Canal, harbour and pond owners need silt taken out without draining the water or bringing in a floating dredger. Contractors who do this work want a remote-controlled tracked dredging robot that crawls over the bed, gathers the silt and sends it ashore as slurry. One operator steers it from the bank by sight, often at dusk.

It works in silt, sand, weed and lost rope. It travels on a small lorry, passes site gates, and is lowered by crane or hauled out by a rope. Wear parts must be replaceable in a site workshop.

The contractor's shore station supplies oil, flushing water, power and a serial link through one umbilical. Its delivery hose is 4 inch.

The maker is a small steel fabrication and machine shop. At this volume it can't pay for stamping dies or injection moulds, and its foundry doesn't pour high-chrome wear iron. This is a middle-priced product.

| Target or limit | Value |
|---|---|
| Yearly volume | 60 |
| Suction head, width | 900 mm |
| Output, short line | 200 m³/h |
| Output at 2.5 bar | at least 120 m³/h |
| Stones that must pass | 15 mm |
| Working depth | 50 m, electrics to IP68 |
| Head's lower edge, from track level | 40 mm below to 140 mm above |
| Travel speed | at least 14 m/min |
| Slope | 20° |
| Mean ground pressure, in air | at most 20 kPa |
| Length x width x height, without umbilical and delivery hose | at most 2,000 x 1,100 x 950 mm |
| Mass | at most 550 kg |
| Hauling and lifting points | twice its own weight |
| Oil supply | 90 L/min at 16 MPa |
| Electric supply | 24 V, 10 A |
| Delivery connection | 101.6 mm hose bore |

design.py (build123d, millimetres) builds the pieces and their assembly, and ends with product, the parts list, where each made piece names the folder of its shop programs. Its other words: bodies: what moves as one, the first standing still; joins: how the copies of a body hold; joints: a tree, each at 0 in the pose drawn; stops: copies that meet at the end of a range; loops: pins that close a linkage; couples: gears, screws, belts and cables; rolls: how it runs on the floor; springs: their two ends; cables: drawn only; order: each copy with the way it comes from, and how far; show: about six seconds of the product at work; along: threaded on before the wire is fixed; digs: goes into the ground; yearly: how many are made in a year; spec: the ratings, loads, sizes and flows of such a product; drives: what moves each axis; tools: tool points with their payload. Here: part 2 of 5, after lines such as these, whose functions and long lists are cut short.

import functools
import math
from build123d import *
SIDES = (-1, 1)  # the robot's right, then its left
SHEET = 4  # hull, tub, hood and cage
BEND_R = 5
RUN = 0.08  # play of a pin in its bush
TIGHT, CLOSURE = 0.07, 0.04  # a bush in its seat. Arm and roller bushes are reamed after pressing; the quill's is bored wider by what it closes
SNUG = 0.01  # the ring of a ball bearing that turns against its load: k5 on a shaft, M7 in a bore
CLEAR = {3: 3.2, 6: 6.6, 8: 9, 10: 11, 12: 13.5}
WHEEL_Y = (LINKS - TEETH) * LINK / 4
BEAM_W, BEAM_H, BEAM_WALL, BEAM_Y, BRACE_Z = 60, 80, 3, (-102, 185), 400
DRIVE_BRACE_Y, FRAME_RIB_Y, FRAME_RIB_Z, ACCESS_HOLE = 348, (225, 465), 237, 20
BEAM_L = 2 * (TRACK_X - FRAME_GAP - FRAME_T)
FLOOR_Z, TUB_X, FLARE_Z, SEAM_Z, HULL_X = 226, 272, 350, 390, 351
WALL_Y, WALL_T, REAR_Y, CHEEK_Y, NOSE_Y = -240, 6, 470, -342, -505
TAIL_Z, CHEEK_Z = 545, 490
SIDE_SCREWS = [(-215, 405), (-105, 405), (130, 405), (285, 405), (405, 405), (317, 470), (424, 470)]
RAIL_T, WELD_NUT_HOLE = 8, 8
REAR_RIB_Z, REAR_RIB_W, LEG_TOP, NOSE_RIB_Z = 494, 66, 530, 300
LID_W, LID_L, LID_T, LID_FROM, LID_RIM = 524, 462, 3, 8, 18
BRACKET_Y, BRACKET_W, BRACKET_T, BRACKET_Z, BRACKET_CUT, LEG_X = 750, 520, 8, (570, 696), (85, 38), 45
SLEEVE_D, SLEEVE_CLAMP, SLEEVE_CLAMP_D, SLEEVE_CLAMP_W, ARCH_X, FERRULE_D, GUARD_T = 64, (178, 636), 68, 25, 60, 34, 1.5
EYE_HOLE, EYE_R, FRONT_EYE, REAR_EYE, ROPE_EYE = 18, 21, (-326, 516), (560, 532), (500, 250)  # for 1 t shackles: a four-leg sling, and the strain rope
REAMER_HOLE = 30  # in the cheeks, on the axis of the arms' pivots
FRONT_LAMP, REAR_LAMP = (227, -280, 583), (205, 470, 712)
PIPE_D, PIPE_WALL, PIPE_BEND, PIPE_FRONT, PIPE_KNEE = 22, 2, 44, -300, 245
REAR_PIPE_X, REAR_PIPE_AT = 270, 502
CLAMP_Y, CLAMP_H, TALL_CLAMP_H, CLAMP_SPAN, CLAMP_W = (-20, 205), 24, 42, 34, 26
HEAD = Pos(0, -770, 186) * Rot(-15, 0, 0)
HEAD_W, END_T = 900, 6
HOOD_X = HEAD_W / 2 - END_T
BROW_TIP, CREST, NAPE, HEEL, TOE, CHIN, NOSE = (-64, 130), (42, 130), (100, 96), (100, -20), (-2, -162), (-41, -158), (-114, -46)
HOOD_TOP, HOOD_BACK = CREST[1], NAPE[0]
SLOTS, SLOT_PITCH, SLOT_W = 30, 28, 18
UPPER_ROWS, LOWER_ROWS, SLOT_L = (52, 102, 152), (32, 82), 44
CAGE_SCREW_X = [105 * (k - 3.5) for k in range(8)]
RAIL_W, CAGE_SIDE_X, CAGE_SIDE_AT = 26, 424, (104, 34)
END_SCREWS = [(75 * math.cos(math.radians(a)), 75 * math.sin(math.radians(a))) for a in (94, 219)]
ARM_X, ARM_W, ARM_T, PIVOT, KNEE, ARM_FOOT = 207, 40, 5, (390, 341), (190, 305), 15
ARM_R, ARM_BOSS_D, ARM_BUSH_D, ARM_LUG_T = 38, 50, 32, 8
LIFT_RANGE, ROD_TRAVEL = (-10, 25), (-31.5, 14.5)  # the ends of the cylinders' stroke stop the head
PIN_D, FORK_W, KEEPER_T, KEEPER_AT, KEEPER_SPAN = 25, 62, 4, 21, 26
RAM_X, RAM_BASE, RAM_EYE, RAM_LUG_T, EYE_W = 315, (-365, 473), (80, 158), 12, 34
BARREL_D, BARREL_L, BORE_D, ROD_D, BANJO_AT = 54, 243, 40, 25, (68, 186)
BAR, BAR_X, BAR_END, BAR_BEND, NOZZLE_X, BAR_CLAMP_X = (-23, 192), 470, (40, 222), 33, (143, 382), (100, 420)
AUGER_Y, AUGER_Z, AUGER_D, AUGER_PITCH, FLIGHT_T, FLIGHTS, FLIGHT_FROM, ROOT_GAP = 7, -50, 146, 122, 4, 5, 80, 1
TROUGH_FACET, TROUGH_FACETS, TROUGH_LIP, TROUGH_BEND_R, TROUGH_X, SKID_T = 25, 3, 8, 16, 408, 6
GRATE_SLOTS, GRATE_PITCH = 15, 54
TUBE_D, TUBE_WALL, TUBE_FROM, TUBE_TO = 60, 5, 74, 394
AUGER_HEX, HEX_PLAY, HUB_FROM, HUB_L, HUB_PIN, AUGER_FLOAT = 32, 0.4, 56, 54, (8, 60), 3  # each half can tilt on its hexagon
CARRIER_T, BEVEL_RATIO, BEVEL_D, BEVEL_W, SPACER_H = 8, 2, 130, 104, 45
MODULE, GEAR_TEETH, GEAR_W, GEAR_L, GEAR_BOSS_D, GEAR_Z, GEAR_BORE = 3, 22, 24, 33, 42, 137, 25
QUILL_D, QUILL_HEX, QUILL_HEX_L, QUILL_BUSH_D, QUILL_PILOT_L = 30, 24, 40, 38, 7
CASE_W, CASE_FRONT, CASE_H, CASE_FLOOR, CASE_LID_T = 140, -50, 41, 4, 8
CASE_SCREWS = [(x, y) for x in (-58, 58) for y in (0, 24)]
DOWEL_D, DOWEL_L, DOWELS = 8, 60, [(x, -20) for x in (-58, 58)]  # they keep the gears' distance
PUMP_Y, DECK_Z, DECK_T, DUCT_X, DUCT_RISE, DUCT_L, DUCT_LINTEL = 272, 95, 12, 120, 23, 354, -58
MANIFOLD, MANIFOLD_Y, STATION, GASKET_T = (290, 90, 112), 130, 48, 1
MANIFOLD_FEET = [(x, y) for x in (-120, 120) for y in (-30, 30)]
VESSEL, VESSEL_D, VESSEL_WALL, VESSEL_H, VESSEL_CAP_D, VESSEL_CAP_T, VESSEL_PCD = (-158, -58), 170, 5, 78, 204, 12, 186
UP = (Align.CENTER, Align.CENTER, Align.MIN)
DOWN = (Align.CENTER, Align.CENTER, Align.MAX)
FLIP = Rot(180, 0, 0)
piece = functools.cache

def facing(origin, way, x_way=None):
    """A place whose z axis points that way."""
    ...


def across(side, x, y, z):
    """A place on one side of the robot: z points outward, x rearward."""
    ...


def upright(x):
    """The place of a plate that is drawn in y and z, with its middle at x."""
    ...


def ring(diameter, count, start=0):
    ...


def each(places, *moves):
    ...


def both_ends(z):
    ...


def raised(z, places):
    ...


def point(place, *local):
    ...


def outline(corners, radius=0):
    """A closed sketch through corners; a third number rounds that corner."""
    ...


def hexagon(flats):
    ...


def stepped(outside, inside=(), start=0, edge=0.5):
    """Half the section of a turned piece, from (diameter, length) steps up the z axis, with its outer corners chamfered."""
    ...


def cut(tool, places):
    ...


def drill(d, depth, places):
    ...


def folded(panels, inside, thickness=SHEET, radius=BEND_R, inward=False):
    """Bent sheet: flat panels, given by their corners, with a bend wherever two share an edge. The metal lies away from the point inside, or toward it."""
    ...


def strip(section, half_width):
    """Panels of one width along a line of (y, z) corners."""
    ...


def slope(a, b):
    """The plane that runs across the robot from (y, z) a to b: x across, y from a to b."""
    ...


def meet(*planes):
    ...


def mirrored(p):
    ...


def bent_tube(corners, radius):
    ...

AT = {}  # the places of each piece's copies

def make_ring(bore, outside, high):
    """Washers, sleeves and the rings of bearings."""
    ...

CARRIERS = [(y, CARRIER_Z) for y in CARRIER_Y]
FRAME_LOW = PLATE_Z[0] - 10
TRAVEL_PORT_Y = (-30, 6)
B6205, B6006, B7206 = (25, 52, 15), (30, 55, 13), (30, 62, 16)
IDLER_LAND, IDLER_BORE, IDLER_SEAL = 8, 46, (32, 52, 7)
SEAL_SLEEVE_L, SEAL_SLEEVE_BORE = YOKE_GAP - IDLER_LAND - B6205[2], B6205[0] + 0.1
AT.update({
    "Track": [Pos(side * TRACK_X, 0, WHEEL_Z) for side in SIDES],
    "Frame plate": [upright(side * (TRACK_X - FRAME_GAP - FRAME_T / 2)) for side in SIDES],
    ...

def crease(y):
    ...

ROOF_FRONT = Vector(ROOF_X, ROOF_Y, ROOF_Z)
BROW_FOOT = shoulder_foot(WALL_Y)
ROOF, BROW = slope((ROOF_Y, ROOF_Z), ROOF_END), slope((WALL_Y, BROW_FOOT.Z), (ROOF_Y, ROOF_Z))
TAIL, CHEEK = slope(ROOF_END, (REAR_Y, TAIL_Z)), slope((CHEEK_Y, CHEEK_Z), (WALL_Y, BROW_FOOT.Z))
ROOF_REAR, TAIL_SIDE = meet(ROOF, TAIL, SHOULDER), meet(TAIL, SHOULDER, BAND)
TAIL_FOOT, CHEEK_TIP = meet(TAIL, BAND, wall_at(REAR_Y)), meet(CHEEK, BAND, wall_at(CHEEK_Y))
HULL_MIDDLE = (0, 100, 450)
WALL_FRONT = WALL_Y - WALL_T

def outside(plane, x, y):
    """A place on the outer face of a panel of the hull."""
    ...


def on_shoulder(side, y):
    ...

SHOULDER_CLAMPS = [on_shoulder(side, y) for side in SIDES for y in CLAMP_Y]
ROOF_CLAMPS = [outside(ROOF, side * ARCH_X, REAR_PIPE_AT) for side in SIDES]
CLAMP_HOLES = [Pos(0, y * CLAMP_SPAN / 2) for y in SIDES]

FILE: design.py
LID = outside(ROOF, 0, LID_FROM + LID_L / 2)
LID_HOLES = [Pos(x * (LID_W / 2 - LID_RIM), k * (LID_L / 2 - LID_RIM) / 2) for x in SIDES for k in range(-2, 3)]
LID_HOLES += [Pos(x * 145, y * (LID_L / 2 - LID_RIM)) for x in SIDES for y in SIDES]
ROOF_NUTS = each([LID], *LID_HOLES) + each(ROOF_CLAMPS, *CLAMP_HOLES)
FRONT_LAMP_FEET = [outside(BROW, side * FRONT_LAMP[0], 62) for side in SIDES]
REAR_LAMP_FEET = [outside(TAIL, side * REAR_LAMP[0], 36) for side in SIDES]
UNIONS = [outside(TAIL, side * ARCH_X, 48) for side in SIDES]
BROW_UNION_RISE = 30  # its mouth points up the brow, into the loop of the pump's pressure hose
BROW_UNION = outside(BROW, 150, 100) * Rot(0, 0, -90 - BROW_UNION_RISE)
WALL_GROMMETS = [facing((x, WALL_FRONT, z), (0, -1, 0)) for x, z in ((-95, 484), (64, 484), (106, 484))]
RETURN_GROMMETS = [facing((side * 151, WALL_FRONT, 464), (0, -1, 0)) for side in SIDES]
FLOOR_GROMMETS = [Pos(side * x, WHEEL_Y + y, FLOOR_Z) for side in SIDES for x, y in zip((82, 56), TRAVEL_PORT_Y)]
LAMP_GROMMETS = each(FRONT_LAMP_FEET + REAR_LAMP_FEET, Pos(0, 33))
LARGE_HOLE, SMALL_HOLE, LAMP_HOLE = 34, 28, 22  # each passes the plug or ferrule of its line
LOAD_VALVE = facing((0, WALL_FRONT, 462), (0, -1, 0), (1, 0, 0))
LOAD_VALVE_HOLES, LOAD_VALVE_FEEDS = [Pos(x, 22) for x in (-26, 26)], [Pos(x, -4) for x in (-16, 16)]
BLOCK = Pos(0, MANIFOLD_Y, FLOOR_Z) * Rot(0, 0, 90)


@piece
def make_crossbeam():
    with BuildPart() as beam:
        with BuildSketch(Plane.YZ):
            RectangleRounded(BEAM_W, BEAM_H, 2 * BEAM_WALL)
            RectangleRounded(BEAM_W - 2 * BEAM_WALL, BEAM_H - 2 * BEAM_WALL, BEAM_WALL, mode=Mode.SUBTRACT)
        extrude(amount=BEAM_L / 2, both=True)
    return beam.part


@piece
def make_drive_brace():
    """Stands under the tub between the frame plates, just ahead of the wheel drives"""
    top = FLOOR_Z - SHEET
    half = [(BEAM_L / 2, top), (BEAM_L / 2, FRAME_LOW + 8), (BEAM_L / 2 - 16, FRAME_LOW + 8, 6), (BEAM_L / 2 - 120, top - 40, 30)]
    with BuildPart() as brace:
        extrude(Plane.XZ * outline(half + [(-p[0], *p[1:]) for p in half[::-1]]), WALL_T / 2, both=True)
    return brace.part


@piece
def make_frame_rib():
    """Ties a frame plate to the tub's side above the wheel drive"""
    with BuildPart() as rib:
        Box(BEAM_L / 2 - TUB_X - SHEET, FRAME_RIB_Y[1] - FRAME_RIB_Y[0], WALL_T)
    return rib.part


@piece
def make_tub():
    """Floor, sides with their noses, the flare over the tracks, and the skirt under the hull's seam. It floods, and drains through the floor."""
    front, rear = WALL_FRONT - 6, REAR_Y
    panels = [[(x * TUB_X, y, FLOOR_Z) for x, y in ((-1, front), (1, front), (1, rear), (-1, rear))]]
    for side in SIDES:
        x, out, skirt = side * TUB_X, side * HULL_X, CHEEK_Y - 14
        panels += [[(x, y, z) for y, z in ((rear, FLOOR_Z), (front, FLOOR_Z), (front, FLOOR_Z + 16), (NOSE_Y + 15, FLARE_Z - 66), (NOSE_Y, FLARE_Z - 24),
                                           (skirt, FLARE_Z - 24), (skirt, FLARE_Z), (rear, FLARE_Z))],
                   [(x, skirt, FLARE_Z), (out, skirt, FLARE_Z), (out, rear, FLARE_Z), (x, rear, FLARE_Z)],
                   [(out, skirt, FLARE_Z), (out, skirt, SEAM_Z - 1), (out, rear, SEAM_Z - 1), (out, rear, FLARE_Z)]]
    with BuildPart() as tub:
        add(folded(panels, HULL_MIDDLE))
        drill(SMALL_HOLE, SHEET, FLOOR_GROMMETS)
        drill(30, SHEET, [Pos(side * 200, y, FLOOR_Z) for side in SIDES for y in (100, 300)])
        drill(ACCESS_HOLE, SHEET, [across(side, TUB_X + SHEET, y, z) for side in SIDES for y, z in CARRIERS])
        drill(CLEAR[8], SHEET, [BLOCK * Pos(x, y) for x, y in MANIFOLD_FEET] + each([Pos(*VESSEL, FLOOR_Z)], *ring(VESSEL_PCD, 4)))
    return tub.part


def bulkhead(top, top_x, y):
    """The section of tub and hull at y, up to top."""
    gap, corner = 0.5, BEND_R + 3
    half = [(TUB_X - corner, FLOOR_Z), (TUB_X, FLOOR_Z + corner), (TUB_X, FLARE_Z), (HULL_X - corner, FLARE_Z), (HULL_X, FLARE_Z + corner), (HULL_X, SEAM_Z - 1),
            (HULL_X - gap, SEAM_Z + 4), (HULL_X - gap, crease(y).Z - 2), (top_x - 2 * gap, top)]
    return outline(half + [(-x, z) for x, z in half[::-1]])


@piece
def make_front_wall():
    with BuildPart() as wall:
        extrude(Plane.XZ.offset(-WALL_Y) * bulkhead(BROW_FOOT.Z - 2, BROW_FOOT.X, WALL_FRONT), WALL_T)
        drill(SMALL_HOLE, WALL_T, WALL_GROMMETS)
        drill(LARGE_HOLE, WALL_T, RETURN_GROMMETS)
        drill(CLEAR[8], WALL_T, each([LOAD_VALVE], *LOAD_VALVE_HOLES))
        drill(26, WALL_T, each([LOAD_VALVE], *LOAD_VALVE_FEEDS))
    return wall.part


REAR_GROMMETS = [facing((x, REAR_Y, 460), (0, 1, 0)) for x in (-150, -95)]


@piece
def make_rear_wall():
    with BuildPart() as wall:
        extrude(Plane.XZ.offset(-REAR_Y) * bulkhead(TAIL_Z - 1, TAIL_FOOT.X, REAR_Y - SHEET), SHEET)
        drill(SMALL_HOLE, SHEET, REAR_GROMMETS)
        with Locations(*[(side * LEG_X, REAR_Y, LEG_TOP + 0.5) for side in SIDES]):
            Box(RAIL_T + 1, 2 * SHEET, LEG_TOP - REAR_RIB_Z - RAIL_T / 2 + 1, align=DOWN, mode=Mode.SUBTRACT)
    return wall.part


@piece
def make_side_rail():
    """Stands inside the skirt, and takes the hull's screws"""
    low, high, end, top = FLARE_Z + 12, SIDE_SCREWS[0][1] + 15, REAR_Y - SHEET, REAR_RIB_Z + 10
    with BuildPart() as rail:
        with BuildSketch():
            add(outline([(WALL_Y + 8, low), (end, low), (end, top), (312, top), (262, high), (WALL_Y + 8, high)], 5))
            with Locations(*SIDE_SCREWS):
                Circle(8 / 2, mode=Mode.SUBTRACT)
        extrude(amount=RAIL_T / 2, both=True)
    return rail.part


@piece
def make_rear_rib():
    """Spreads the umbilical's pull from the rear wall to the side rails"""
    with BuildPart() as rib:
        Box(2 * (HULL_X - RAIL_T), REAR_RIB_W, RAIL_T)
    return rib.part


@piece
def make_nose_rib():
    """Stiffens a nose of the tub against a knock from the side"""
    with BuildPart() as rib:
        extrude(outline([(TUB_X, WALL_FRONT), (TUB_X - 36, WALL_FRONT), (TUB_X - 10, NOSE_Y + 22, 6), (TUB_X, NOSE_Y + 22)]), WALL_T / 2, both=True)
    return rib.part


def pin_holes(centre, keeper_way=None):
    """In a lug's sketch: the pin's bore, and the two M6 holes of its keeper plate."""
    with BuildSketch() as holes:
        with Locations(centre):
            Circle(PIN_D / 2)
        if keeper_way is not None:
            with Locations(*each([Pos(*centre) * Rot(0, 0, keeper_way)], *KEEPER_HOLES)):
                Circle(6 / 2)
    return holes.sketch


KEEPER_HOLES = [Pos(KEEPER_AT, y * KEEPER_SPAN / 2) for y in SIDES]
ARM_PIVOT = point(HEAD, 0, *PIVOT)
ROD_PIN = point(HEAD, 0, *RAM_EYE)


@piece
def make_inner_cheek():
    """Its ear holds the front lifting eye above the hull's cheek"""
    y, z = RAM_BASE
    with BuildPart() as cheek:
        with BuildSketch() as plate:
            add(outline([(WALL_FRONT, FLARE_Z), (WALL_FRONT, BROW_FOOT.Z + 22), (y - 32, z + 24, 32), (y - 32, z - 30, 28), (CHEEK_Y + 4, z - 56, 20), (CHEEK_Y + 4, FLARE_Z)]))
            with Locations(FRONT_EYE):
                Circle(EYE_R)
            fillet(plate.vertices().sort_by_distance((*FRONT_EYE, 0)).filter_by(lambda v: abs(v.Y - FRONT_EYE[1]) > 1e-6 and math.dist((v.X, v.Y), FRONT_EYE) < EYE_R + 1), 8)
            with Locations(FRONT_EYE):
                Circle(EYE_HOLE / 2, mode=Mode.SUBTRACT)
            add(pin_holes(RAM_BASE), mode=Mode.SUBTRACT)
            with Locations((ARM_PIVOT.Y, ARM_PIVOT.Z)):
                Circle(REAMER_HOLE / 2, mode=Mode.SUBTRACT)
        extrude(amount=RAM_LUG_T / 2, both=True)
    return cheek.part


@piece
def make_outer_cheek():
    y, z = RAM_BASE
    with BuildPart() as cheek:
        with BuildSketch():
            add(outline([(WALL_FRONT, FLARE_Z), (WALL_FRONT, z - 24), (CHEEK_Y - 1, z - 24), (CHEEK_Y - 1, z + 24, 12), (y - 26, z + 24, 22), (y - 26, z - 44, 12), (CHEEK_Y + 6, z - 78, 12), (CHEEK_Y + 6, FLARE_Z)]))
            add(pin_holes(RAM_BASE, -90), mode=Mode.SUBTRACT)
            with Locations((ARM_PIVOT.Y, ARM_PIVOT.Z)):
                Circle(REAMER_HOLE / 2, mode=Mode.SUBTRACT)
        extrude(amount=RAM_LUG_T / 2, both=True)
    return cheek.part


@piece
def make_arm_lug():
    """All four are reamed in line after welding, with a bar that enters through the cheeks."""
    y, z = ARM_PIVOT.Y, ARM_PIVOT.Z
    with BuildPart() as lug:
        with BuildSketch():
            add(outline([(WALL_FRONT, z - 55), (WALL_FRONT, z + 50), (y - 32, z + 28, 26), (y - 32, z - 28, 26)]))
            add(pin_holes((y, z), 0), mode=Mode.SUBTRACT)
        extrude(amount=ARM_LUG_T / 2, both=True)
    return lug.part


@piece
def make_left_hull_side():
    rear, front = crease(REAR_Y), crease(CHEEK_Y)
    panels = [[Vector(HULL_X, REAR_Y, SEAM_Z), rear, front, Vector(HULL_X, CHEEK_Y, SEAM_Z)],
              [rear, TAIL_FOOT, TAIL_SIDE, BROW_FOOT, CHEEK_TIP, front],
              [TAIL_SIDE, ROOF_REAR, ROOF_FRONT, BROW_FOOT]]
    with BuildPart() as panel:
        add(folded(panels, HULL_MIDDLE))
        drill(CLEAR[8], SHEET, [across(1, HULL_X + SHEET, y, z) for y, z in SIDE_SCREWS])
        drill(WELD_NUT_HOLE, SHEET, each(SHOULDER_CLAMPS[2:], *CLAMP_HOLES))
    return panel.part


@piece
def make_right_hull_side():
    with BuildPart() as panel:
        add(mirror(make_left_hull_side(), Plane.YZ, mode=Mode.PRIVATE))
    return panel.part


@piece
def make_hull_roof():
    """Brow, roof with its hatch, and tail."""
    panels = [[BROW_FOOT, ROOF_FRONT], [ROOF_FRONT, ROOF_REAR], [ROOF_REAR, TAIL_SIDE, TAIL_FOOT]]
    with BuildPart() as roof:
        add(folded([half + [mirrored(p) for p in half[::-1]] for half in panels], HULL_MIDDLE))
        with BuildSketch(Plane(LID)):
            RectangleRounded(LID_W - 4 * LID_RIM, LID_L - 4 * LID_RIM, 30)
        extrude(amount=-SHEET, mode=Mode.SUBTRACT)
        drill(WELD_NUT_HOLE, SHEET, ROOF_NUTS)
        drill(CLEAR[8], SHEET, FRONT_LAMP_FEET + REAR_LAMP_FEET)
        drill(LAMP_HOLE, SHEET, LAMP_GROMMETS)
        drill(30.5, SHEET, UNIONS + [BROW_UNION])
    return roof.part


CHEEK_L = math.dist((CHEEK_Y, CHEEK_Z), (WALL_Y, BROW_FOOT.Z))
CHEEK_IN = RAM_X - FORK_W / 2 + RAM_LUG_T + 1


@piece
def make_cheek_top():
    length = CHEEK_L - 2.5
    with BuildPart() as top:
        extrude(outline([(CHEEK_IN, 0), (CHEEK_TIP.X, 0), (BROW_FOOT.X, length), (CHEEK_IN, length)]), SHEET / 2, both=True)
    return top.part


@piece
def make_lid():
    with BuildPart() as lid:
        with BuildSketch():
            RectangleRounded(LID_W, LID_L, 4)
            with Locations(*LID_HOLES):
                Circle(CLEAR[6] / 2, mode=Mode.SUBTRACT)
        extrude(amount=LID_T)
    return lid.part


BRACKET_FACE = facing((0, BRACKET_Y, 0), (0, -1, 0), (1, 0, 0))
BRACKET_HOLES = [Pos(side * SLEEVE_CLAMP[0], SLEEVE_CLAMP[1]) for side in SIDES]  # the umbilical is clamped on whichever side faces the shore


@piece
def make_hose_bracket():
    """The raised board that carries the umbilical; its top leans back."""
    (low, high), (inset, drop), x = BRACKET_Z, BRACKET_CUT, BRACKET_W / 2
    ridge = [(-x, BRACKET_Y, high - drop), (x, BRACKET_Y, high - drop)]
    with BuildPart() as bracket:
        add(folded([[(-x, BRACKET_Y, low), (x, BRACKET_Y, low), *ridge[::-1]],
                    [*ridge, (x - inset, BRACKET_Y + 30, high), (inset - x, BRACKET_Y + 30, high)]], (0, BRACKET_Y + 100, low), BRACKET_T, BRACKET_T, inward=True))
        drill(10, BRACKET_T, each([BRACKET_FACE], *BRACKET_HOLES))
    return bracket.part


@piece
def make_bracket_leg():
    """Its tab passes through the rear wall onto the rib, and its foot runs down the wall and hooks under the floor, in whose plane the strain rope pulls"""
    low, tip, under = REAR_RIB_Z + RAIL_T / 2, REAR_Y - SHEET - REAR_RIB_W + 6, FLOOR_Z - SHEET
    tab = [(REAR_Y - SHEET - 6, LEG_TOP), (tip, low + 8), (tip, low), (REAR_Y, low)]
    foot = [(REAR_Y, under), (REAR_Y - 12, under), (REAR_Y - 12, under - 12), (REAR_Y + 16, under - 12, 8),
            (ROPE_EYE[0] + EYE_R, ROPE_EYE[1] - 10, 20), (REAR_Y + 56, 455, 40)]
    with BuildPart() as leg:
        with BuildSketch():
            add(outline([(REAR_Y + 6, LEG_TOP)] + tab + foot + [(BRACKET_Y, BRACKET_Z[0] + 4), (BRACKET_Y, BRACKET_Z[0] + 44)]))
            with Locations(REAR_EYE, ROPE_EYE):
                Circle(EYE_HOLE / 2, mode=Mode.SUBTRACT)
        extrude(amount=RAIL_T / 2, both=True)
    return leg.part


SLEEVE_TAB, SLEEVE_CENTRE = 3, (-46, SLEEVE_CLAMP_D / 2 + 4)
SLEEVE_CLAMP_AT = BRACKET_FACE * BRACKET_HOLES[0] * Rot(0, 0, 15)
SLEEVE = SLEEVE_CLAMP_AT * facing((0, *SLEEVE_CENTRE), (1, 0, 0), (0, 1, 0))  # z runs along the umbilical toward the robot, x upward, y forward


@piece
def make_sleeve_clamp():
    """DIN 3016 loop clamp with a rubber liner; it carries only the weight of the hoses, for the strain rope has its own way."""
    with BuildPart() as clamp:
        with BuildSketch(Plane.YZ):
            with Locations(SLEEVE_CENTRE):
                Circle(SLEEVE_CENTRE[1])
            Polygon((SLEEVE_CENTRE[0], 0), (12, 0), (12, SLEEVE_TAB), (SLEEVE_CENTRE[0], SLEEVE_TAB), align=None)
            with Locations(SLEEVE_CENTRE):
                Circle(SLEEVE_CLAMP_D / 2, mode=Mode.SUBTRACT)
        extrude(amount=SLEEVE_CLAMP_W / 2, both=True)
        drill(CLEAR[10], SLEEVE_TAB, [Pos(0, 0, SLEEVE_TAB)])
    return clamp.part


UNION_SWEEP, BROW_SWEEP = 40, 90
UNION_MOUTH, BROW_MOUTH = (Pos(0, 0, 28) * Rot(sweep_by, 0, 0) * Pos(0, 0, 46) for sweep_by in (UNION_SWEEP, BROW_SWEEP))


@piece
def make_union(swept):
    """Bulkhead union M30 x 2 of the 22L series, bore 19, with a ferrule at each end; the outer one is swept by so many degrees."""
    with BuildPart() as union:
        revolve(stepped([(29, 34), (30, 20), (26, 26)], start=-54, edge=1), Axis.Z)
        with BuildSketch():
            RegularPolygon(19, 6, major_radius=False)
        extrude(amount=12)
        with Locations((0, 0, 28)):
            Sphere(14)
        with Locations(UNION_MOUTH if swept == UNION_SWEEP else BROW_MOUTH):
            Cylinder(FERRULE_D / 2 if swept == UNION_SWEEP else 15, 30, align=DOWN)
            Cylinder(11, 46, align=DOWN)
    return union.part


# ---------------------------------------------------------------- lamps, flushing pipe, transmitter

LAMP_D, LAMP_GLASS_D, LAMP_BOLT_PCD, LAMP_BOLTS = 110, 88, 92, 8
FRONT_LAMPS = [facing((side * FRONT_LAMP[0], *FRONT_LAMP[1:]), (0, -1, 0), (1, 0, 0)) for side in SIDES]
REAR_LAMPS = [facing((side * REAR_LAMP[0], *REAR_LAMP[1:]), (0, 1, 0), (-1, 0, 0)) for side in SIDES]
LEDS = [Pos(0, 0)] + ring(58, 7, 90)


def lamp_stand(foot, top):
    """The stand that a lamp is sold with: a pad with an M8 hole, and a post."""
    with BuildPart() as stand:
        with Locations(foot):
            Cylinder(15, 14, align=UP)
        with Locations(foot * Pos(0, 0, 14)):
            Sphere(11)
        reach = Vector(top) - point(foot, 0, 0, 14)
        with Locations(facing(point(foot, 0, 0, 14), reach)):
            Cylinder(8, reach.length, align=UP)
    return stand.part


@piece
def make_front_lamp():
    foot = FRONT_LAMPS[0].inverse() * FRONT_LAMP_FEET[0]
    with BuildPart() as lamp:
        revolve(stepped([(44, 12), (84, 26), (LAMP_D - 8, 6), (LAMP_D, 16)], [(0, 54), (LAMP_GLASS_D, 6)], -60, 4), Axis.Z)
        with Locations((0, 0, -42)):
            with PolarLocations(44, 14):
                Box(10, 7, 21, align=UP)
        add(lamp_stand(foot, (0, 0, -54)))
        drill(8, 12, [foot * FLIP])
    return lamp.part


@piece
def make_rear_lamp():
    foot = REAR_LAMPS[0].inverse() * REAR_LAMP_FEET[0]
    with BuildPart() as lamp:
        revolve(Plane.XZ * outline([(0, -76), (14, -76), (14, -82), (24, -82, 3), (41, -18), (LAMP_D / 2 - 4, -18), (LAMP_D / 2 - 4, -22), (LAMP_D / 2 + 2, -22, 2),
                                    (LAMP_D / 2 + 2, 0, 4), (LAMP_GLASS_D / 2, 0), (LAMP_GLASS_D / 2, -6), (0, -6)]), Axis.Z)
        with BuildSketch(Plane.XY.offset(-18)):
            with PolarLocations(LAMP_BOLT_PCD / 2, LAMP_BOLTS, 180 / LAMP_BOLTS):
                RegularPolygon(3.5, 6, major_radius=False)
        extrude(amount=-3)
        add(lamp_stand(foot, (0, -10, -40)))
        drill(8, 12, [foot * FLIP])
    return lamp.part


@piece
def make_lamp_face():
    with BuildPart() as face:
        Cylinder(LAMP_GLASS_D / 2, 3, align=UP)
    return face.part


@piece
def make_lamp_lens():
    with BuildPart() as lens:
        Cone(8, 5, 3, align=UP)
    return lens.part


PIPE_LEFT = [point(on_shoulder(1, y), 0, 0, CLAMP_H) for y in (PIPE_FRONT, PIPE_KNEE)] + [point(outside(ROOF, REAR_PIPE_X, REAR_PIPE_AT), 0, 0, TALL_CLAMP_H)]
PIPE_PATH = [mirrored(p) for p in PIPE_LEFT] + PIPE_LEFT[::-1]
PIPE_INLET = facing((0, PIPE_LEFT[2].Y + PIPE_D / 2, PIPE_LEFT[2].Z), (0, 1, 0))
BRANCH_HOLE = 12


@piece
def make_flushing_pipe():
    with BuildPart() as pipe:
        sweep(*bent_tube(PIPE_PATH, PIPE_BEND))
        drill(BRANCH_HOLE, PIPE_D / 2, [PIPE_INLET])
    return pipe.part


@piece
def make_inlet_nipple():
    with BuildPart() as nipple:
        revolve(stepped([(BRANCH_HOLE - 0.2, 3), (PIPE_D, 45)], [(9, 48)], -3), Axis.Z)
    return nipple.part


@piece
def make_pipe_end():
    """A compression fitting for 22 mm tube, with the hose's ferrule."""
    with BuildPart() as end:
        revolve(stepped([(30, 16), (26, 6), (29, 30)], [(PIPE_D, 14), (14, 38)], -14, 1.5), Axis.Z)
    return end.part


@piece
def make_clamp_base(high):
    """Pipe clamp for 22 mm tube: the half that stands on the plate. The tube runs along x."""
    with BuildPart() as base:
        with BuildSketch(Plane.YZ):
            add(outline([(-23, 0), (23, 0), (23, high - 0.5), (-23, high - 0.5)], 3))
            with Locations((0, high)):
                Circle(PIPE_D / 2, mode=Mode.SUBTRACT)
        extrude(amount=CLAMP_W / 2, both=True)
        drill(CLEAR[6], high, raised(high, CLAMP_HOLES))
    return base.part


CLAMP_EAR = 7


@piece
def make_clamp_cap():
    with BuildPart() as cap:
        with BuildSketch(Plane.YZ):
            Circle(20)
            RectangleRounded(46, 2 * CLAMP_EAR, 3)
            with Locations((0, 0.5)):
                Rectangle(60, 30, align=(Align.CENTER, Align.MAX), mode=Mode.SUBTRACT)
            Circle(PIPE_D / 2, mode=Mode.SUBTRACT)
        extrude(amount=CLAMP_W / 2, both=True)
        drill(CLEAR[6], 30, raised(25, CLAMP_HOLES))
        drill(11, 15, raised(CLAMP_EAR + 15, CLAMP_HOLES))
    return cap.part


TRANSMITTER = outside(ROOF, -18, 240) * Pos(0, 0, LID_T) * Rot(0, 0, 3)
BOX_L, BOX_W, BOX_H, GUARD_Z = 215, 150, 92, 112


@piece
def make_transmitter():
    """A case with its seam, a strap lug at each end, and a slotted guard inside each handle."""
    with BuildPart() as box:
        for z, inset in ((0, 14), (56, 2), (60, 0), (BOX_H, 0)):
            with BuildSketch(Plane.XY.offset(z)):
                RectangleRounded(BOX_L - 2 * inset, BOX_W - 2 * inset, 14)
        loft(ruled=True)
        with BuildSketch(Plane.XY.offset(61)):
            Rectangle(BOX_L + 2, BOX_W + 2)
            RectangleRounded(BOX_L - 2, BOX_W - 2, 13, mode=Mode.SUBTRACT)
        extrude(amount=1.5, mode=Mode.SUBTRACT)
        with BuildSketch(Plane.XZ):
            add(outline([(side * x, z) for side in SIDES for x, z in [(BOX_L / 2 - 14, 34), (BOX_L / 2 + 9, 48), (BOX_L / 2 + 9, 74), (BOX_L / 2 - 4, BOX_H - 4)][::side]]))
        extrude(amount=20, both=True)
        with BuildSketch(Plane.XY.offset(BOX_H)):
            RectangleRounded(BOX_L - 6, BOX_W - 18, 15)
            RectangleRounded(BOX_L - 20, BOX_W - 32, 8, mode=Mode.SUBTRACT)
            Rectangle(BOX_L - 38, BOX_W, mode=Mode.SUBTRACT)
        extrude(amount=GUARD_Z + 12 - BOX_H)
        with Locations(*[(0, 22 * k, GUARD_Z + 2) for k in (-1.5, -0.5, 0.5, 1.5)]):
            Box(BOX_L, 14, 10, mode=Mode.SUBTRACT)
    return box.part


@piece
def make_transmitter_panel():
    """Two joysticks, four switches and the stop button."""
    with BuildPart() as panel:
        with BuildSketch():
            RectangleRounded(BOX_L - 40, BOX_W - 12, 8)
        extrude(amount=3)
        with Locations((0, BOX_W / 2 - 10, 0)):
            Box(BOX_L - 50, 6, 13, align=UP)
        with Locations((-52, 0, 3), (52, 0, 3)):
            Cone(22, 7, 16, align=UP)
            Cylinder(6, 36, align=UP)
        with Locations((-52, 0, 38), (52, 0, 38)):
            Sphere(9)
        with Locations(*[(x, -40, 3) for x in (-66, -22, 22, 66)]):
            Cylinder(5, 14, align=UP)
        with Locations((0, 22, 3)):
            Cylinder(13, 22, align=UP)
    return panel.part


GUARD_X, GUARD_Y = BOX_L / 2 + 8, BOX_W / 2 + 2


@piece
def make_transmitter_handle():
    corners = [(GUARD_X - 34, -GUARD_Y), (GUARD_X, -GUARD_Y), (GUARD_X, GUARD_Y), (GUARD_X - 34, GUARD_Y)]
    with BuildPart() as handle:
        with BuildLine():
            FilletPolyline(*corners, radius=26)
        with BuildSketch(Plane(origin=corners[0], z_dir=(1, 0, 0))):
            Circle(11)
        sweep()
    return handle.part


@piece
def make_transmitter_bar():
    with BuildPart() as bar:
        Cylinder(7, 2 * (GUARD_X - 34), rotation=(0, 90, 0))
    return bar.part


@piece
def make_transmitter_strap():
    with BuildPart() as strap:
        with BuildSketch():
            Ellipse(46, 52)
            Ellipse(43, 49, mode=Mode.SUBTRACT)
        extrude(amount=30)
        add(Pos(BOX_L / 2 + 22, -10, 0) * make_transmitter(), mode=Mode.SUBTRACT)
    return strap.part


FORK = [-(FORK_W - RAM_LUG_T) / 2, (FORK_W - RAM_LUG_T) / 2]
AT.update({
    "Crossbeam": [Pos(0, y, FLOOR_Z - SHEET - BEAM_H / 2) for y in BEAM_Y] + [Pos(0, WALL_Y + BEAM_W / 2, BRACE_Z)],
    "Drive brace": [Pos(0, DRIVE_BRACE_Y)], "Frame rib": [Pos(side * (BEAM_L / 2 + TUB_X + SHEET) / 2, sum(FRAME_RIB_Y) / 2, FRAME_RIB_Z) for side in SIDES],
    "Tub": [Pos()], "Front wall": [Pos()], "Rear wall": [Pos()],
    "Side rail": [upright(side * (HULL_X - RAIL_T / 2)) for side in SIDES],
    "Rear rib": [Pos(0, REAR_Y - SHEET - REAR_RIB_W / 2, REAR_RIB_Z)], "Nose rib": [Pos(0, 0, NOSE_RIB_Z) * Rot(0, 90 - 90 * side, 0) for side in SIDES],
    "Inner cheek": [upright(side * (RAM_X + FORK[0])) for side in SIDES],
    "Outer cheek": [upright(side * (RAM_X + FORK[1])) for side in SIDES],
    "Arm lug": [upright(side * (ARM_X + way * (FORK_W - ARM_LUG_T) / 2)) for side in SIDES for way in SIDES],
    "Bracket leg": [upright(side * LEG_X) for side in SIDES],
    "Hose bracket": [Pos()], "Sleeve clamp": [SLEEVE_CLAMP_AT], "Sleeve screw": [SLEEVE_CLAMP_AT * Pos(0, 0, SLEEVE_TAB)],
    "Right hull side": [Pos()], "Left hull side": [Pos()], "Hull roof": [Pos()],
    "Cheek top": [CHEEK.location * Pos(0, 0, SHEET / 2) * Rot(0, 90 - 90 * side, 0) for side in SIDES],
    "Hull screw": [across(side, HULL_X + SHEET, y, z) for side in SIDES for y, z in SIDE_SCREWS],
    "Lid": [LID], "Lid screw": each([LID], *raised(LID_T, LID_HOLES)),
    "Roof nut": each(ROOF_NUTS, FLIP * Pos(0, 0, SHEET)), "Shoulder nut": each(each(SHOULDER_CLAMPS, *CLAMP_HOLES), FLIP * Pos(0, 0, SHEET)),
    "Union": UNIONS, "Brow union": [BROW_UNION], "Union nut": each(UNIONS + [BROW_UNION], FLIP * Pos(0, 0, SHEET)),
    "Return grommet": RETURN_GROMMETS, "Lamp grommet": LAMP_GROMMETS, "Wall grommet": WALL_GROMMETS, "Floor grommet": FLOOR_GROMMETS + REAR_GROMMETS,
    "Front lamp": FRONT_LAMPS, "Front lamp face": each(FRONT_LAMPS, Pos(0, 0, -6)), "Front lamp lens": each(FRONT_LAMPS, *raised(-3, LEDS)),
    "Rear lamp": REAR_LAMPS, "Rear lamp face": each(REAR_LAMPS, Pos(0, 0, -6)),
    "Lamp screw": each(FRONT_LAMP_FEET + REAR_LAMP_FEET, FLIP * Pos(0, 0, SHEET)),
    "Flushing pipe": [Pos()], "Inlet nipple": [PIPE_INLET],
    "Tall clamp base": ROOF_CLAMPS, "Tall clamp screw": each(ROOF_CLAMPS, *raised(TALL_CLAMP_H + CLAMP_EAR, CLAMP_HOLES)),
    "Transmitter": [TRANSMITTER], "Transmitter panel": [TRANSMITTER * Pos(0, 0, BOX_H)],
    "Transmitter handle": [TRANSMITTER * Pos(0, 0, GUARD_Z) * Rot(0, 0, turn) for turn in (0, 180)],
    "Transmitter bar": [TRANSMITTER * Pos(0, side * GUARD_Y, GUARD_Z) for side in SIDES],
    "Transmitter strap": [TRANSMITTER * Pos(-BOX_L / 2 - 22, 10, 0)],
})


# ---------------------------------------------------------------- head: hood, cage, arms

def in_head(*places):
    return [HEAD * place for place in places]


def between(a, b, run):
    """The (y, z) point that lies run mm from a toward b."""
    share = run / math.dist(a, b)
    return a[0] + (b[0] - a[0]) * share, a[1] + (b[1] - a[1]) * share


HOOD_MIDDLE = (0, 0, 0)
UPPER_FACE, LOWER_FACE = slope(NOSE, BROW_TIP), slope(CHIN, NOSE)
UPPER_L, LOWER_L = math.dist(NOSE, BROW_TIP), math.dist(CHIN, NOSE)
CAGE_EDGE = 5  # the cage stops short of the hood's top and lip
RIM_BENDS = [(math.radians(a.z_dir.get_angle(b.z_dir)), t) for a, b, t in ((UPPER_FACE, slope(BROW_TIP, CREST), SHEET), (LOWER_FACE, slope(TOE, CHIN), SKID_T))]
TOP_RIM, BOTTOM_RIM = (RAIL_W / 2 + (t - SHEET * math.cos(bend)) / math.sin(bend) for bend, t in RIM_BENDS)
TOP_RAIL, BOTTOM_RAIL = UPPER_FACE.location * Pos(0, UPPER_L - TOP_RIM), LOWER_FACE.location * Pos(0, BOTTOM_RIM)
CAGE_SIDE_HOLES = [place for side in SIDES for place in (UPPER_FACE.location * Pos(side * CAGE_SIDE_X, UPPER_L - CAGE_SIDE_AT[0]),
                                                         LOWER_FACE.location * Pos(side * CAGE_SIDE_X, LOWER_L - CAGE_SIDE_AT[1]))]
CAGE_HOLES = each([TOP_RAIL, BOTTOM_RAIL], *[Pos(x, 0) for x in CAGE_SCREW_X]) + CAGE_SIDE_HOLES
NOZZLES = [facing((side * x, BAR[0], BAR[1] - PIPE_D / 2), (0, 0, -1)) for side in SIDES for x in NOZZLE_X]


@piece
def make_end_plate():
    with BuildPart() as plate:
        with BuildSketch():
            add(outline([(*BROW_TIP, 2), CREST, NAPE, HEEL, TOE, (*CHIN, 2), NOSE], BEND_R + SHEET))
            with Locations(*END_SCREWS):
                Circle(CLEAR[8] / 2, mode=Mode.SUBTRACT)
        extrude(amount=END_T / 2, both=True)
    return plate.part

@piece
def make_hood():
    """Top and back."""
    with BuildPart() as hood:
        add(folded(strip([BROW_TIP, CREST, NAPE, HEEL], HOOD_X), HOOD_MIDDLE, inward=True))
        drill(QUILL_BUSH_D + 0.5, SHEET, [Pos(0, AUGER_Y, HOOD_TOP)])
        drill(CLEAR[8], SHEET, [Pos(x, y, HOOD_TOP) for x, y in CASE_SCREWS + DOWELS])
        drill(14, SHEET, [Pos(side * x, BAR[0], HOOD_TOP) for side in SIDES for x in NOZZLE_X])
    return hood.part


TROUGH_R, TROUGH_FROM = HOOD_BACK - AUGER_Y, DUCT_X + SHEET


def under_auger(angle, radius, onward=0):
    """The (y, z) point at that angle down from the auger's back, and so far onward along the tangent."""
    at = Vector(AUGER_Y, AUGER_Z) + Vector(radius, -onward).rotate(Axis.Z, -angle)
    return at.X, at.Y


def trough_line(radius):
    """Facets round the flights, from the hood's back to a lip that lies level."""
    corner = radius / math.cos(math.radians(TROUGH_FACET / 2))
    return [(AUGER_Y + radius, 0)] + [under_auger(TROUGH_FACET * (k + 0.5), corner) for k in range(TROUGH_FACETS)] + [under_auger(TROUGH_FACET * TROUGH_FACETS, radius, TROUGH_LIP)]


@piece
def make_trough():
    """Lies 20 mm under the flights, on each side of the suction duct"""
    with BuildPart() as trough:
        add(folded(strip(trough_line(TROUGH_R), (TROUGH_X - TROUGH_FROM) / 2), (0, AUGER_Y, AUGER_Z), radius=TROUGH_BEND_R))
    return trough.part


SKID = slope(TOE, CHIN).location * Pos(0, SHEET)
GRATE_EDGES = tuple(point(SKID, 0, 0, -SKID_T))[1:], under_auger(TROUGH_FACET * TROUGH_FACETS, TROUGH_R + SHEET / 2, TROUGH_LIP + 0.3)
GRATE, GRATE_L = slope(*GRATE_EDGES), math.dist(*GRATE_EDGES)


@piece
def make_floor_grate():
    """Between skid and trough the bed comes up to the auger, through slots like the cage's"""
    with BuildPart() as grate:
        with BuildSketch():
            with Locations((0, GRATE_L / 2)):
                Rectangle(2 * TROUGH_X, GRATE_L)
                with GridLocations(GRATE_PITCH, 0, GRATE_SLOTS, 1):
                    RectangleRounded(SLOT_L, SLOT_W, 4, mode=Mode.SUBTRACT)
        extrude(amount=-SKID_T)
    return grate.part


@piece
def make_trough_end():
    """The trough stops short of the end plates"""
    line, foot = trough_line(TROUGH_R + SHEET), meet(slope(HEEL, TOE), GRATE, Plane.YZ)
    with BuildPart() as end:
        extrude(outline([HEEL, (line[0][0], HEEL[1]), *line[1:], (foot.Y, foot.Z)]), SHEET / 2, both=True)
    return end.part


@piece
def make_floor_strip():
    """Closes the floor between the trough and the end plate"""
    with BuildPart() as floor:
        Box(HOOD_X - TROUGH_X, math.dist(HEEL, TOE) - SHEET - SKID_T, SHEET, align=(Align.CENTER, Align.MIN, Align.MAX))
    return floor.part


@piece
def make_skid():
    """The head rides on it over a hard floor"""
    with BuildPart() as skid:
        Box(2 * HOOD_X, math.dist(TOE, CHIN) - SHEET, SKID_T, align=(Align.CENTER, Align.MIN, Align.MAX))
    return skid.part


@piece
def make_cage():
    with BuildSketch(Plane.XY.offset(1)) as slot:
        RectangleRounded(SLOT_W, SLOT_L, 4)
    rows = [UPPER_FACE.location * Pos(0, UPPER_L - row) for row in UPPER_ROWS] + [LOWER_FACE.location * Pos(0, LOWER_L - row) for row in LOWER_ROWS]
    with BuildPart() as cage:
        add(folded(strip([between(BROW_TIP, NOSE, CAGE_EDGE), NOSE, between(CHIN, NOSE, CAGE_EDGE)], HOOD_X - 1), HOOD_MIDDLE, inward=True))
        drill(CLEAR[8], SHEET, CAGE_HOLES)
        cut(Solid.extrude(slot.sketch.face(), (0, 0, -SHEET - 2)), each(rows, *[Pos(SLOT_PITCH * (k - (SLOTS - 1) / 2), 0) for k in range(SLOTS)]))
    return cage.part


@piece
def make_cage_rail():
    with BuildPart() as rail:
        with BuildSketch():
            Rectangle(2 * HOOD_X, RAIL_W)
            with Locations(*[(x, 0) for x in CAGE_SCREW_X]):
                Circle(8 / 2, mode=Mode.SUBTRACT)
        extrude(amount=-RAIL_T)
    return rail.part


def tangent(start, turn):
    """Where a line from start touches the arm's round end."""
    way = Vector(PIVOT) - Vector(start)
    return tuple(Vector(start) + way.rotate(Axis.Z, turn * math.degrees(math.asin(ARM_R / way.length))).normalized() * math.sqrt(way.length ** 2 - ARM_R ** 2))[:2]


ARM_HEEL, ARM_CROOK = (HOOD_BACK, 84), (KNEE[0] + 40, KNEE[1] - 72)
ARM_TOP, ARM_UNDER = [(ARM_FOOT, HOOD_TOP), KNEE, tangent(KNEE, 1)], [ARM_HEEL, ARM_CROOK, tangent(ARM_CROOK, -1)]


@piece
def make_arm_side():
    with BuildPart() as plate:
        with BuildSketch():
            add(outline([ARM_TOP[0], (*KNEE, BEND_R + SHEET), ARM_TOP[2], PIVOT, ARM_UNDER[2], (*ARM_CROOK, BEND_R), ARM_HEEL, NAPE, CREST]))
            with Locations(PIVOT):
                Circle(ARM_R)
                Circle(ARM_BOSS_D / 2 + 0.2, mode=Mode.SUBTRACT)
        extrude(amount=ARM_T / 2, both=True)
    return plate.part


@piece
def make_arm_top():
    with BuildPart() as strap:
        add(folded(strip([between(*ARM_TOP[:2], SHEET + 0.5), *ARM_TOP[1:]], ARM_W / 2 - ARM_T), (0, *ARM_CROOK), inward=True))
    return strap.part


@piece
def make_arm_under():
    with BuildPart() as strap:
        add(folded(strip([between(*ARM_UNDER[:2], SHEET + 1), *ARM_UNDER[1:]], ARM_W / 2 - ARM_T), (0, *KNEE), inward=True))
    return strap.part


@piece
def make_arm_boss():
    """Its wide chamfers take the weld, which is dressed flush. The two arms' bosses are bored in line once the head is welded."""
    r, half, bore, weld = ARM_BOSS_D / 2, ARM_W / 2, ARM_BUSH_D / 2, 3
    end = [(bore, half - 0.5), (bore + 0.5, half), (r - weld, half), (r, half - weld)]
    with BuildPart() as boss:
        revolve(Plane.XZ * outline(end + [(x, -z) for x, z in end[::-1]]), Axis.Z)
    return boss.part


@piece
def make_arm_bush():
    """Its flange is the thrust washer. All four are reamed in line after pressing."""
    length, flange = 17, (FORK_W - ARM_W) / 2 - ARM_LUG_T - 0.8
    with BuildPart() as bush:
        revolve(stepped([(ARM_BUSH_D + TIGHT, length), (42, flange)], [(PIN_D, length + flange)], -length), Axis.Z)
    return bush.part


@piece
def make_rod_lug():
    y, z = RAM_EYE
    with BuildPart() as lug:
        with BuildSketch():
            add(outline([(8, HOOD_TOP), (y - 8, z + 32, 24), (y + 32, z + 16, 24), NAPE, CREST]))
            add(pin_holes(RAM_EYE, -90), mode=Mode.SUBTRACT)
        extrude(amount=RAM_LUG_T / 2, both=True)
    return lug.part


KEEPER_EDGE = PIN_D / 2 - 4


@piece
def make_pin():
    """The keeper plate lies in the slot at its end."""
    with BuildPart() as pin:
        revolve(stepped([(PIN_D - RUN, FORK_W + KEEPER_T + 6)], start=-FORK_W / 2, edge=1), Axis.Z)
        with Locations((KEEPER_EDGE, 0, FORK_W / 2 - 0.2)):
            Box(10, PIN_D, KEEPER_T + 0.4, align=(Align.MIN, Align.CENTER, Align.MIN), mode=Mode.SUBTRACT)
    return pin.part


@piece
def make_keeper():
    with BuildPart() as keeper:
        with BuildSketch():
            with Locations((KEEPER_EDGE + 0.3, 0)):
                RectangleRounded(21, KEEPER_SPAN + 16, 3, align=(Align.MIN, Align.CENTER))
            with Locations(*KEEPER_HOLES):
                Circle(CLEAR[6] / 2, mode=Mode.SUBTRACT)
        extrude(amount=KEEPER_T)
    return keeper.part


RAM_WAY = ROD_PIN - Vector(0, *RAM_BASE)
RAM_L = RAM_WAY.length
RAMS = [facing((side * RAM_X, *RAM_BASE), RAM_WAY, (1, 0, 0)) for side in SIDES]  # y is the cylinder's top
BANJO_SEATS = [facing((0, BARREL_D / 2 + 4, z), (0, 1, 0), (0, 0, -1)) for z in BANJO_AT]
BLEED_SEATS = [facing((side * (BARREL_D / 2 + 1), 0, BANJO_AT[0]), (side, 0, 0)) for side in SIDES]  # the outer one is used
PISTON_Z, PISTON_L = 128, 30


def eye(z):
    with BuildSketch(Plane.YZ) as sketch:
        with Locations((0, z)):
            Circle(21)
    return sketch.sketch


@piece
def make_cylinder():
    base, gland = PISTON_Z + ROD_TRAVEL[0], PISTON_Z + PISTON_L + ROD_TRAVEL[1]
    with BuildPart() as barrel:
        revolve(stepped([(30, 42), (BARREL_D, BARREL_L - 70), (BARREL_D + 3, 18)], [(0, base - 10), (BORE_D, gland - base), (ROD_D + 0.1, BARREL_L - gland)], 10, 2), Axis.Z)
        extrude(eye(0), EYE_W / 2, both=True)
        drill(PIN_D, EYE_W, [across(1, EYE_W / 2, 0, 0)])
        with Locations(*BANJO_SEATS):
            Cylinder(12, 9, align=DOWN)
        drill(14, 9, BANJO_SEATS)
        with Locations(*BLEED_SEATS):
            Cylinder(7, 5, align=DOWN)
        drill(8, 8, BLEED_SEATS)
    return barrel.part


@piece
def make_piston_rod():
    with BuildPart() as rod:
        revolve(stepped([(BORE_D - 0.1, PISTON_L), (ROD_D, RAM_L - 34 - PISTON_Z - PISTON_L)], start=PISTON_Z), Axis.Z)
    return rod.part


@piece
def make_rod_eye():
    with BuildPart() as end:
        revolve(stepped([(32, 22)], start=RAM_L - 34, edge=2), Axis.Z)
        extrude(eye(RAM_L), EYE_W / 2, both=True)
        drill(PIN_D, EYE_W, [across(1, EYE_W / 2, 0, RAM_L)])
    return end.part


BANJO_Z, BANJO_L = 9, 62


@piece
def make_banjo():
    """Banjo with its M14 x 1.5 bolt; the hose leaves along x."""
    with BuildPart() as banjo:
        revolve(stepped([(14, 8), (26, 2 * BANJO_Z)], start=-8, edge=3), Axis.Z)
        with BuildSketch(Plane.XY.offset(2 * BANJO_Z)):
            RegularPolygon(9.5, 6, major_radius=False)
        extrude(amount=6)
        with Locations(facing((0, 0, BANJO_Z), (1, 0, 0))):
            Cylinder(6, BANJO_L, align=UP)
        with Locations(facing((BANJO_L, 0, BANJO_Z), (1, 0, 0))):
            Cylinder(8.5, 34, align=DOWN)
    return banjo.part


BAR_LEFT = [Vector(BAR_X, *BAR_END), Vector(BAR_X, *BAR)]
BAR_PATH = [mirrored(p) for p in BAR_LEFT] + BAR_LEFT[::-1]
BAR_CLAMPS = [facing((side * x, BAR[0] + CLAMP_H, BAR[1]), (0, -1, 0), (1, 0, 0)) for x in BAR_CLAMP_X for side in SIDES]


@piece
def make_spray_bar():
    with BuildPart() as bar:
        sweep(*bent_tube(BAR_PATH, BAR_BEND))
        drill(BRANCH_HOLE, PIPE_D / 2, NOZZLES)
    return bar.part


@piece
def make_nozzle():
    length = BAR[1] - PIPE_D / 2 - HOOD_TOP - 1
    with BuildPart() as nozzle:
        revolve(stepped([(BRANCH_HOLE - 0.2, 3), (18, 14), (14, 14), (10, length - 28)], [(5, length + 3)], -3), Axis.Z)
    return nozzle.part


@piece
def make_bar_post():
    with BuildPart() as post:
        with BuildSketch():
            add(outline([(-CLAMP_W / 2, HOOD_TOP - BAR[1]), (CLAMP_W / 2, HOOD_TOP - BAR[1]), (CLAMP_W / 2, 26, 4), (-CLAMP_W / 2, 26, 4)]))
            with Locations(*CLAMP_HOLES):
                Circle(6 / 2, mode=Mode.SUBTRACT)
        extrude(amount=-RAIL_T)
    return post.part


# ---------------------------------------------------------------- auger and its drive

def helicoid(hand, over=20):
    """The middle surface of a flight, run on by so many degrees and millimetres past its rim."""
    rise = AUGER_PITCH * over / 360
    edges = [Edge.make_helix(AUGER_PITCH, AUGER_PITCH / 2 + 2 * rise, r, lefthand=hand < 0) for r in (TUBE_D / 2 - over / 2, AUGER_D / 2 + over)]
    return Rot(0, 0, -over * hand) * Pos(0, 0, -rise) * Face.make_surface_from_curves(*edges)


def flight(hand):
    """Half a turn of the auger's blade, pressed from a ring sector"""
    with BuildPart() as blade:
        thicken(helicoid(hand), FLIGHT_T / 2, both=True)
        with BuildSketch():
            Circle(AUGER_D / 2)
            Circle(TUBE_D / 2 + 0.1, mode=Mode.SUBTRACT)
            with Locations((0, hand * (AUGER_D + ROOT_GAP) / 2)):
                Rectangle(AUGER_D, AUGER_D, mode=Mode.INTERSECT)
        extrude(amount=AUGER_PITCH, both=True, mode=Mode.INTERSECT)
    return blade.part


@piece
def make_right_flight():
    return flight(1)


@piece
def make_left_flight():
    return flight(-1)


@piece
def make_auger_tube():
    return make_ring(TUBE_D - 2 * TUBE_WALL, TUBE_D, TUBE_TO - TUBE_FROM)


TUBE_FIT, HUB_PIN_Z = TUBE_D - 2 * TUBE_WALL - 0.2, (TUBE_FROM - HUB_FROM) / 2
HUB_PIN_HOLE = facing((0, TUBE_D / 2 + 3, HUB_PIN_Z), (0, 1, 0))
CARRIER_X = HOOD_X - CARRIER_T


def auger_hub_section(bore):
    collar = TUBE_FROM - HUB_FROM
    return stepped([(TUBE_D + 6, collar), (TUBE_FIT, HUB_L - collar)], [(bore, HUB_L)])


@piece
def make_auger_hub():
    """The hexagon carries the torque; a spring pin, loose in the shaft, keeps the hub on"""
    with BuildPart() as hub:
        revolve(auger_hub_section(AUGER_HEX), Axis.Z)
        extrude(hexagon(AUGER_HEX + HEX_PLAY), HUB_L, mode=Mode.SUBTRACT)
        drill(HUB_PIN[0], TUBE_D + 6, [HUB_PIN_HOLE])
    return hub.part


AUGER_SEAL, JOURNAL_SEAT = IDLER_SEAL, CARRIER_X - SEAL_SLEEVE_L - AUGER_FLOAT - B6205[2]
AUGER_END_D, GREASE_ROOM_D = TUBE_D + 10, 44
AUGER_NIPPLE = facing((AUGER_END_D / 2, 0, (JOURNAL_SEAT - TUBE_TO) / 2), (1, 0, 0))


@piece
def make_auger_end():
    """Holds the self-aligning end bearing and its seal; its rim keeps rope and weed off them.
    Grease, given through the cage's last slot, passes the bearing and purges the seal"""
    length, recess = CARRIER_X - AUGER_FLOAT - 1 - TUBE_TO, JOURNAL_SEAT - TUBE_TO
    with BuildPart() as end:
        revolve(stepped([(TUBE_FIT, 16), (AUGER_END_D, length)], [(0, 16), (GREASE_ROOM_D, recess), (B6205[1] - SNUG, length - recess)], -16), Axis.Z)
        drill(6, AUGER_END_D / 2, [AUGER_NIPPLE])
    return end.part


@piece
def make_journal():
    """It floats in its bearing. With both pushed in, the auger is 6 mm shorter than the hood; the end screws draw them out again"""
    with BuildPart() as journal:
        revolve(stepped([(B6205[0] - 0.02, CARRIER_X - JOURNAL_SEAT), (20, CARRIER_T - 1)]), Axis.Z)
    return journal.part


TAB_L, TAB_W = 30, 26


@piece
def make_journal_plate():
    """Lies inside the end plate, and comes out with the auger"""
    (upper, lower), (upper_root, lower_root) = ([[tuple(point(hole, 0, way * TAB_W / 2, -depth))[1:] for way in SIDES] for hole in CAGE_SIDE_HOLES[:2]]
                                                for depth in (SHEET + 0.5, SHEET + 20))
    (ty, tz), (by, bz) = END_SCREWS
    with BuildPart() as plate:
        with BuildSketch():
            add(outline([upper_root[0], *upper, upper_root[1], (ty - 16, tz + 12), (ty + 16, tz + 12), (AUGER_Y + 34, AUGER_Z + 4), (AUGER_Y + 10, AUGER_Z - 34),
                         (by + 12, bz - 39), lower_root[0], *lower, lower_root[1]], 2))
            with Locations((AUGER_Y, AUGER_Z)):
                Circle(20.3 / 2, mode=Mode.SUBTRACT)
            with Locations(*END_SCREWS):
                Circle(8 / 2, mode=Mode.SUBTRACT)
        extrude(amount=CARRIER_T / 2, both=True)
    return plate.part


@piece
def make_cage_tab():
    """Takes one of the cage's side screws"""
    with BuildPart() as tab:
        with BuildSketch():
            with Locations((CARRIER_X - CAGE_SIDE_X, 0)):
                Rectangle(TAB_L, TAB_W, align=(Align.MAX, Align.CENTER))
            Circle(8 / 2, mode=Mode.SUBTRACT)
        extrude(amount=-CARRIER_T)
    return tab.part


SPACER_Z = HOOD_TOP - SHEET - SPACER_H
BEVEL_TOP, QUILL_BUSH_Z, QUILL_FLANGE_Z = SPACER_Z - AUGER_Z, SPACER_Z - QUILL_PILOT_L, HOOD_TOP + CASE_FLOOR
BEVEL_SCREWS = [Pos(x, y - AUGER_Y, BEVEL_TOP) for x, y in CASE_SCREWS]


def spacer_outline():
    return outline([(-68, -32), (68, -32), (68, 38), (-68, 38)], 8)


@piece
def make_bevel_box():
    """Sealed T gearbox with its bearings"""
    with BuildPart() as box:
        Cylinder(BEVEL_D / 2, BEVEL_W, rotation=(0, 90, 0))
        fillet(box.edges().filter_by(GeomType.CIRCLE), 8)
        Cylinder(40, BEVEL_TOP - 26, align=UP)
        Cylinder(25, BEVEL_TOP, align=UP)
        extrude(Pos(0, -AUGER_Y, BEVEL_TOP) * spacer_outline(), -16)
        Cylinder(22.1, BEVEL_W, rotation=(0, 90, 0), mode=Mode.SUBTRACT)
        Cylinder(57, 68, rotation=(0, 90, 0), mode=Mode.SUBTRACT)
        revolve(stepped([(40.2, 69.9), (60.2, 20.2), (QUILL_BUSH_D + 0.2, BEVEL_TOP - 90.1)], edge=0), Axis.Z, mode=Mode.SUBTRACT)
        drill(8, 16, BEVEL_SCREWS)
    return box.part


@piece
def make_bevel_output():
    """The through shaft, with its crown wheel and hexagon ends."""
    with BuildPart() as shaft:
        revolve(stepped([(44, HUB_FROM + 20.5), (112, 12), (44, HUB_FROM - 32.5)], start=-HUB_FROM), Axis.Z)
        extrude(hexagon(AUGER_HEX), HUB_FROM + HUB_L - 2, both=True)
        chamfer([edge for edge in shaft.edges() if abs(edge.center().Z) > HUB_FROM + HUB_L - 2 - 0.1], 1)
        drill(HUB_PIN[0] + 1, TUBE_D + 6, each(both_ends(HUB_FROM), HUB_PIN_HOLE))
    return shaft.part


@piece
def make_bevel_input():
    """The input shaft, with its pinion and a hexagon socket."""
    top = BEVEL_TOP - QUILL_PILOT_L - 0.5
    with BuildPart() as shaft:
        revolve(stepped([(40, 46), (60, 20), (QUILL_BUSH_D, top - 90)], start=24), Axis.Z)
        extrude(Pos(0, 0, top) * hexagon(QUILL_HEX + 0.2), 0.5 - QUILL_HEX_L, mode=Mode.SUBTRACT)
    return shaft.part


@piece
def make_gearbox_spacer():
    """Slid in over the gearbox once the auger lies in its trough"""
    with BuildPart() as spacer:
        extrude(spacer_outline(), SPACER_H)
        drill(QUILL_BUSH_D, SPACER_H, [Pos(0, AUGER_Y, SPACER_H)])
        drill(CLEAR[8], SPACER_H, [Pos(x, y, SPACER_H) for x, y in CASE_SCREWS])
        drill(DOWEL_D, SPACER_H, [Pos(x, y, SPACER_H) for x, y in DOWELS])
    return spacer.part


@piece
def make_quill_bush():
    """Carries the pinion's tooth load, and centres gear case, spacer and gearbox on each other"""
    length, flange = QUILL_FLANGE_Z - QUILL_BUSH_Z, GEAR_Z - QUILL_FLANGE_Z - 0.3
    with BuildPart() as bush:
        revolve(stepped([(QUILL_BUSH_D + TIGHT, length), (46, flange)], [(QUILL_D + CLOSURE, length + flange)], -length), Axis.Z)
    return bush.part


BACKLASH = 0.2
GEAR_SCREW = facing((-GEAR_BOSS_D / 2, 0, (GEAR_W + GEAR_L) / 2), (-1, 0, 0))
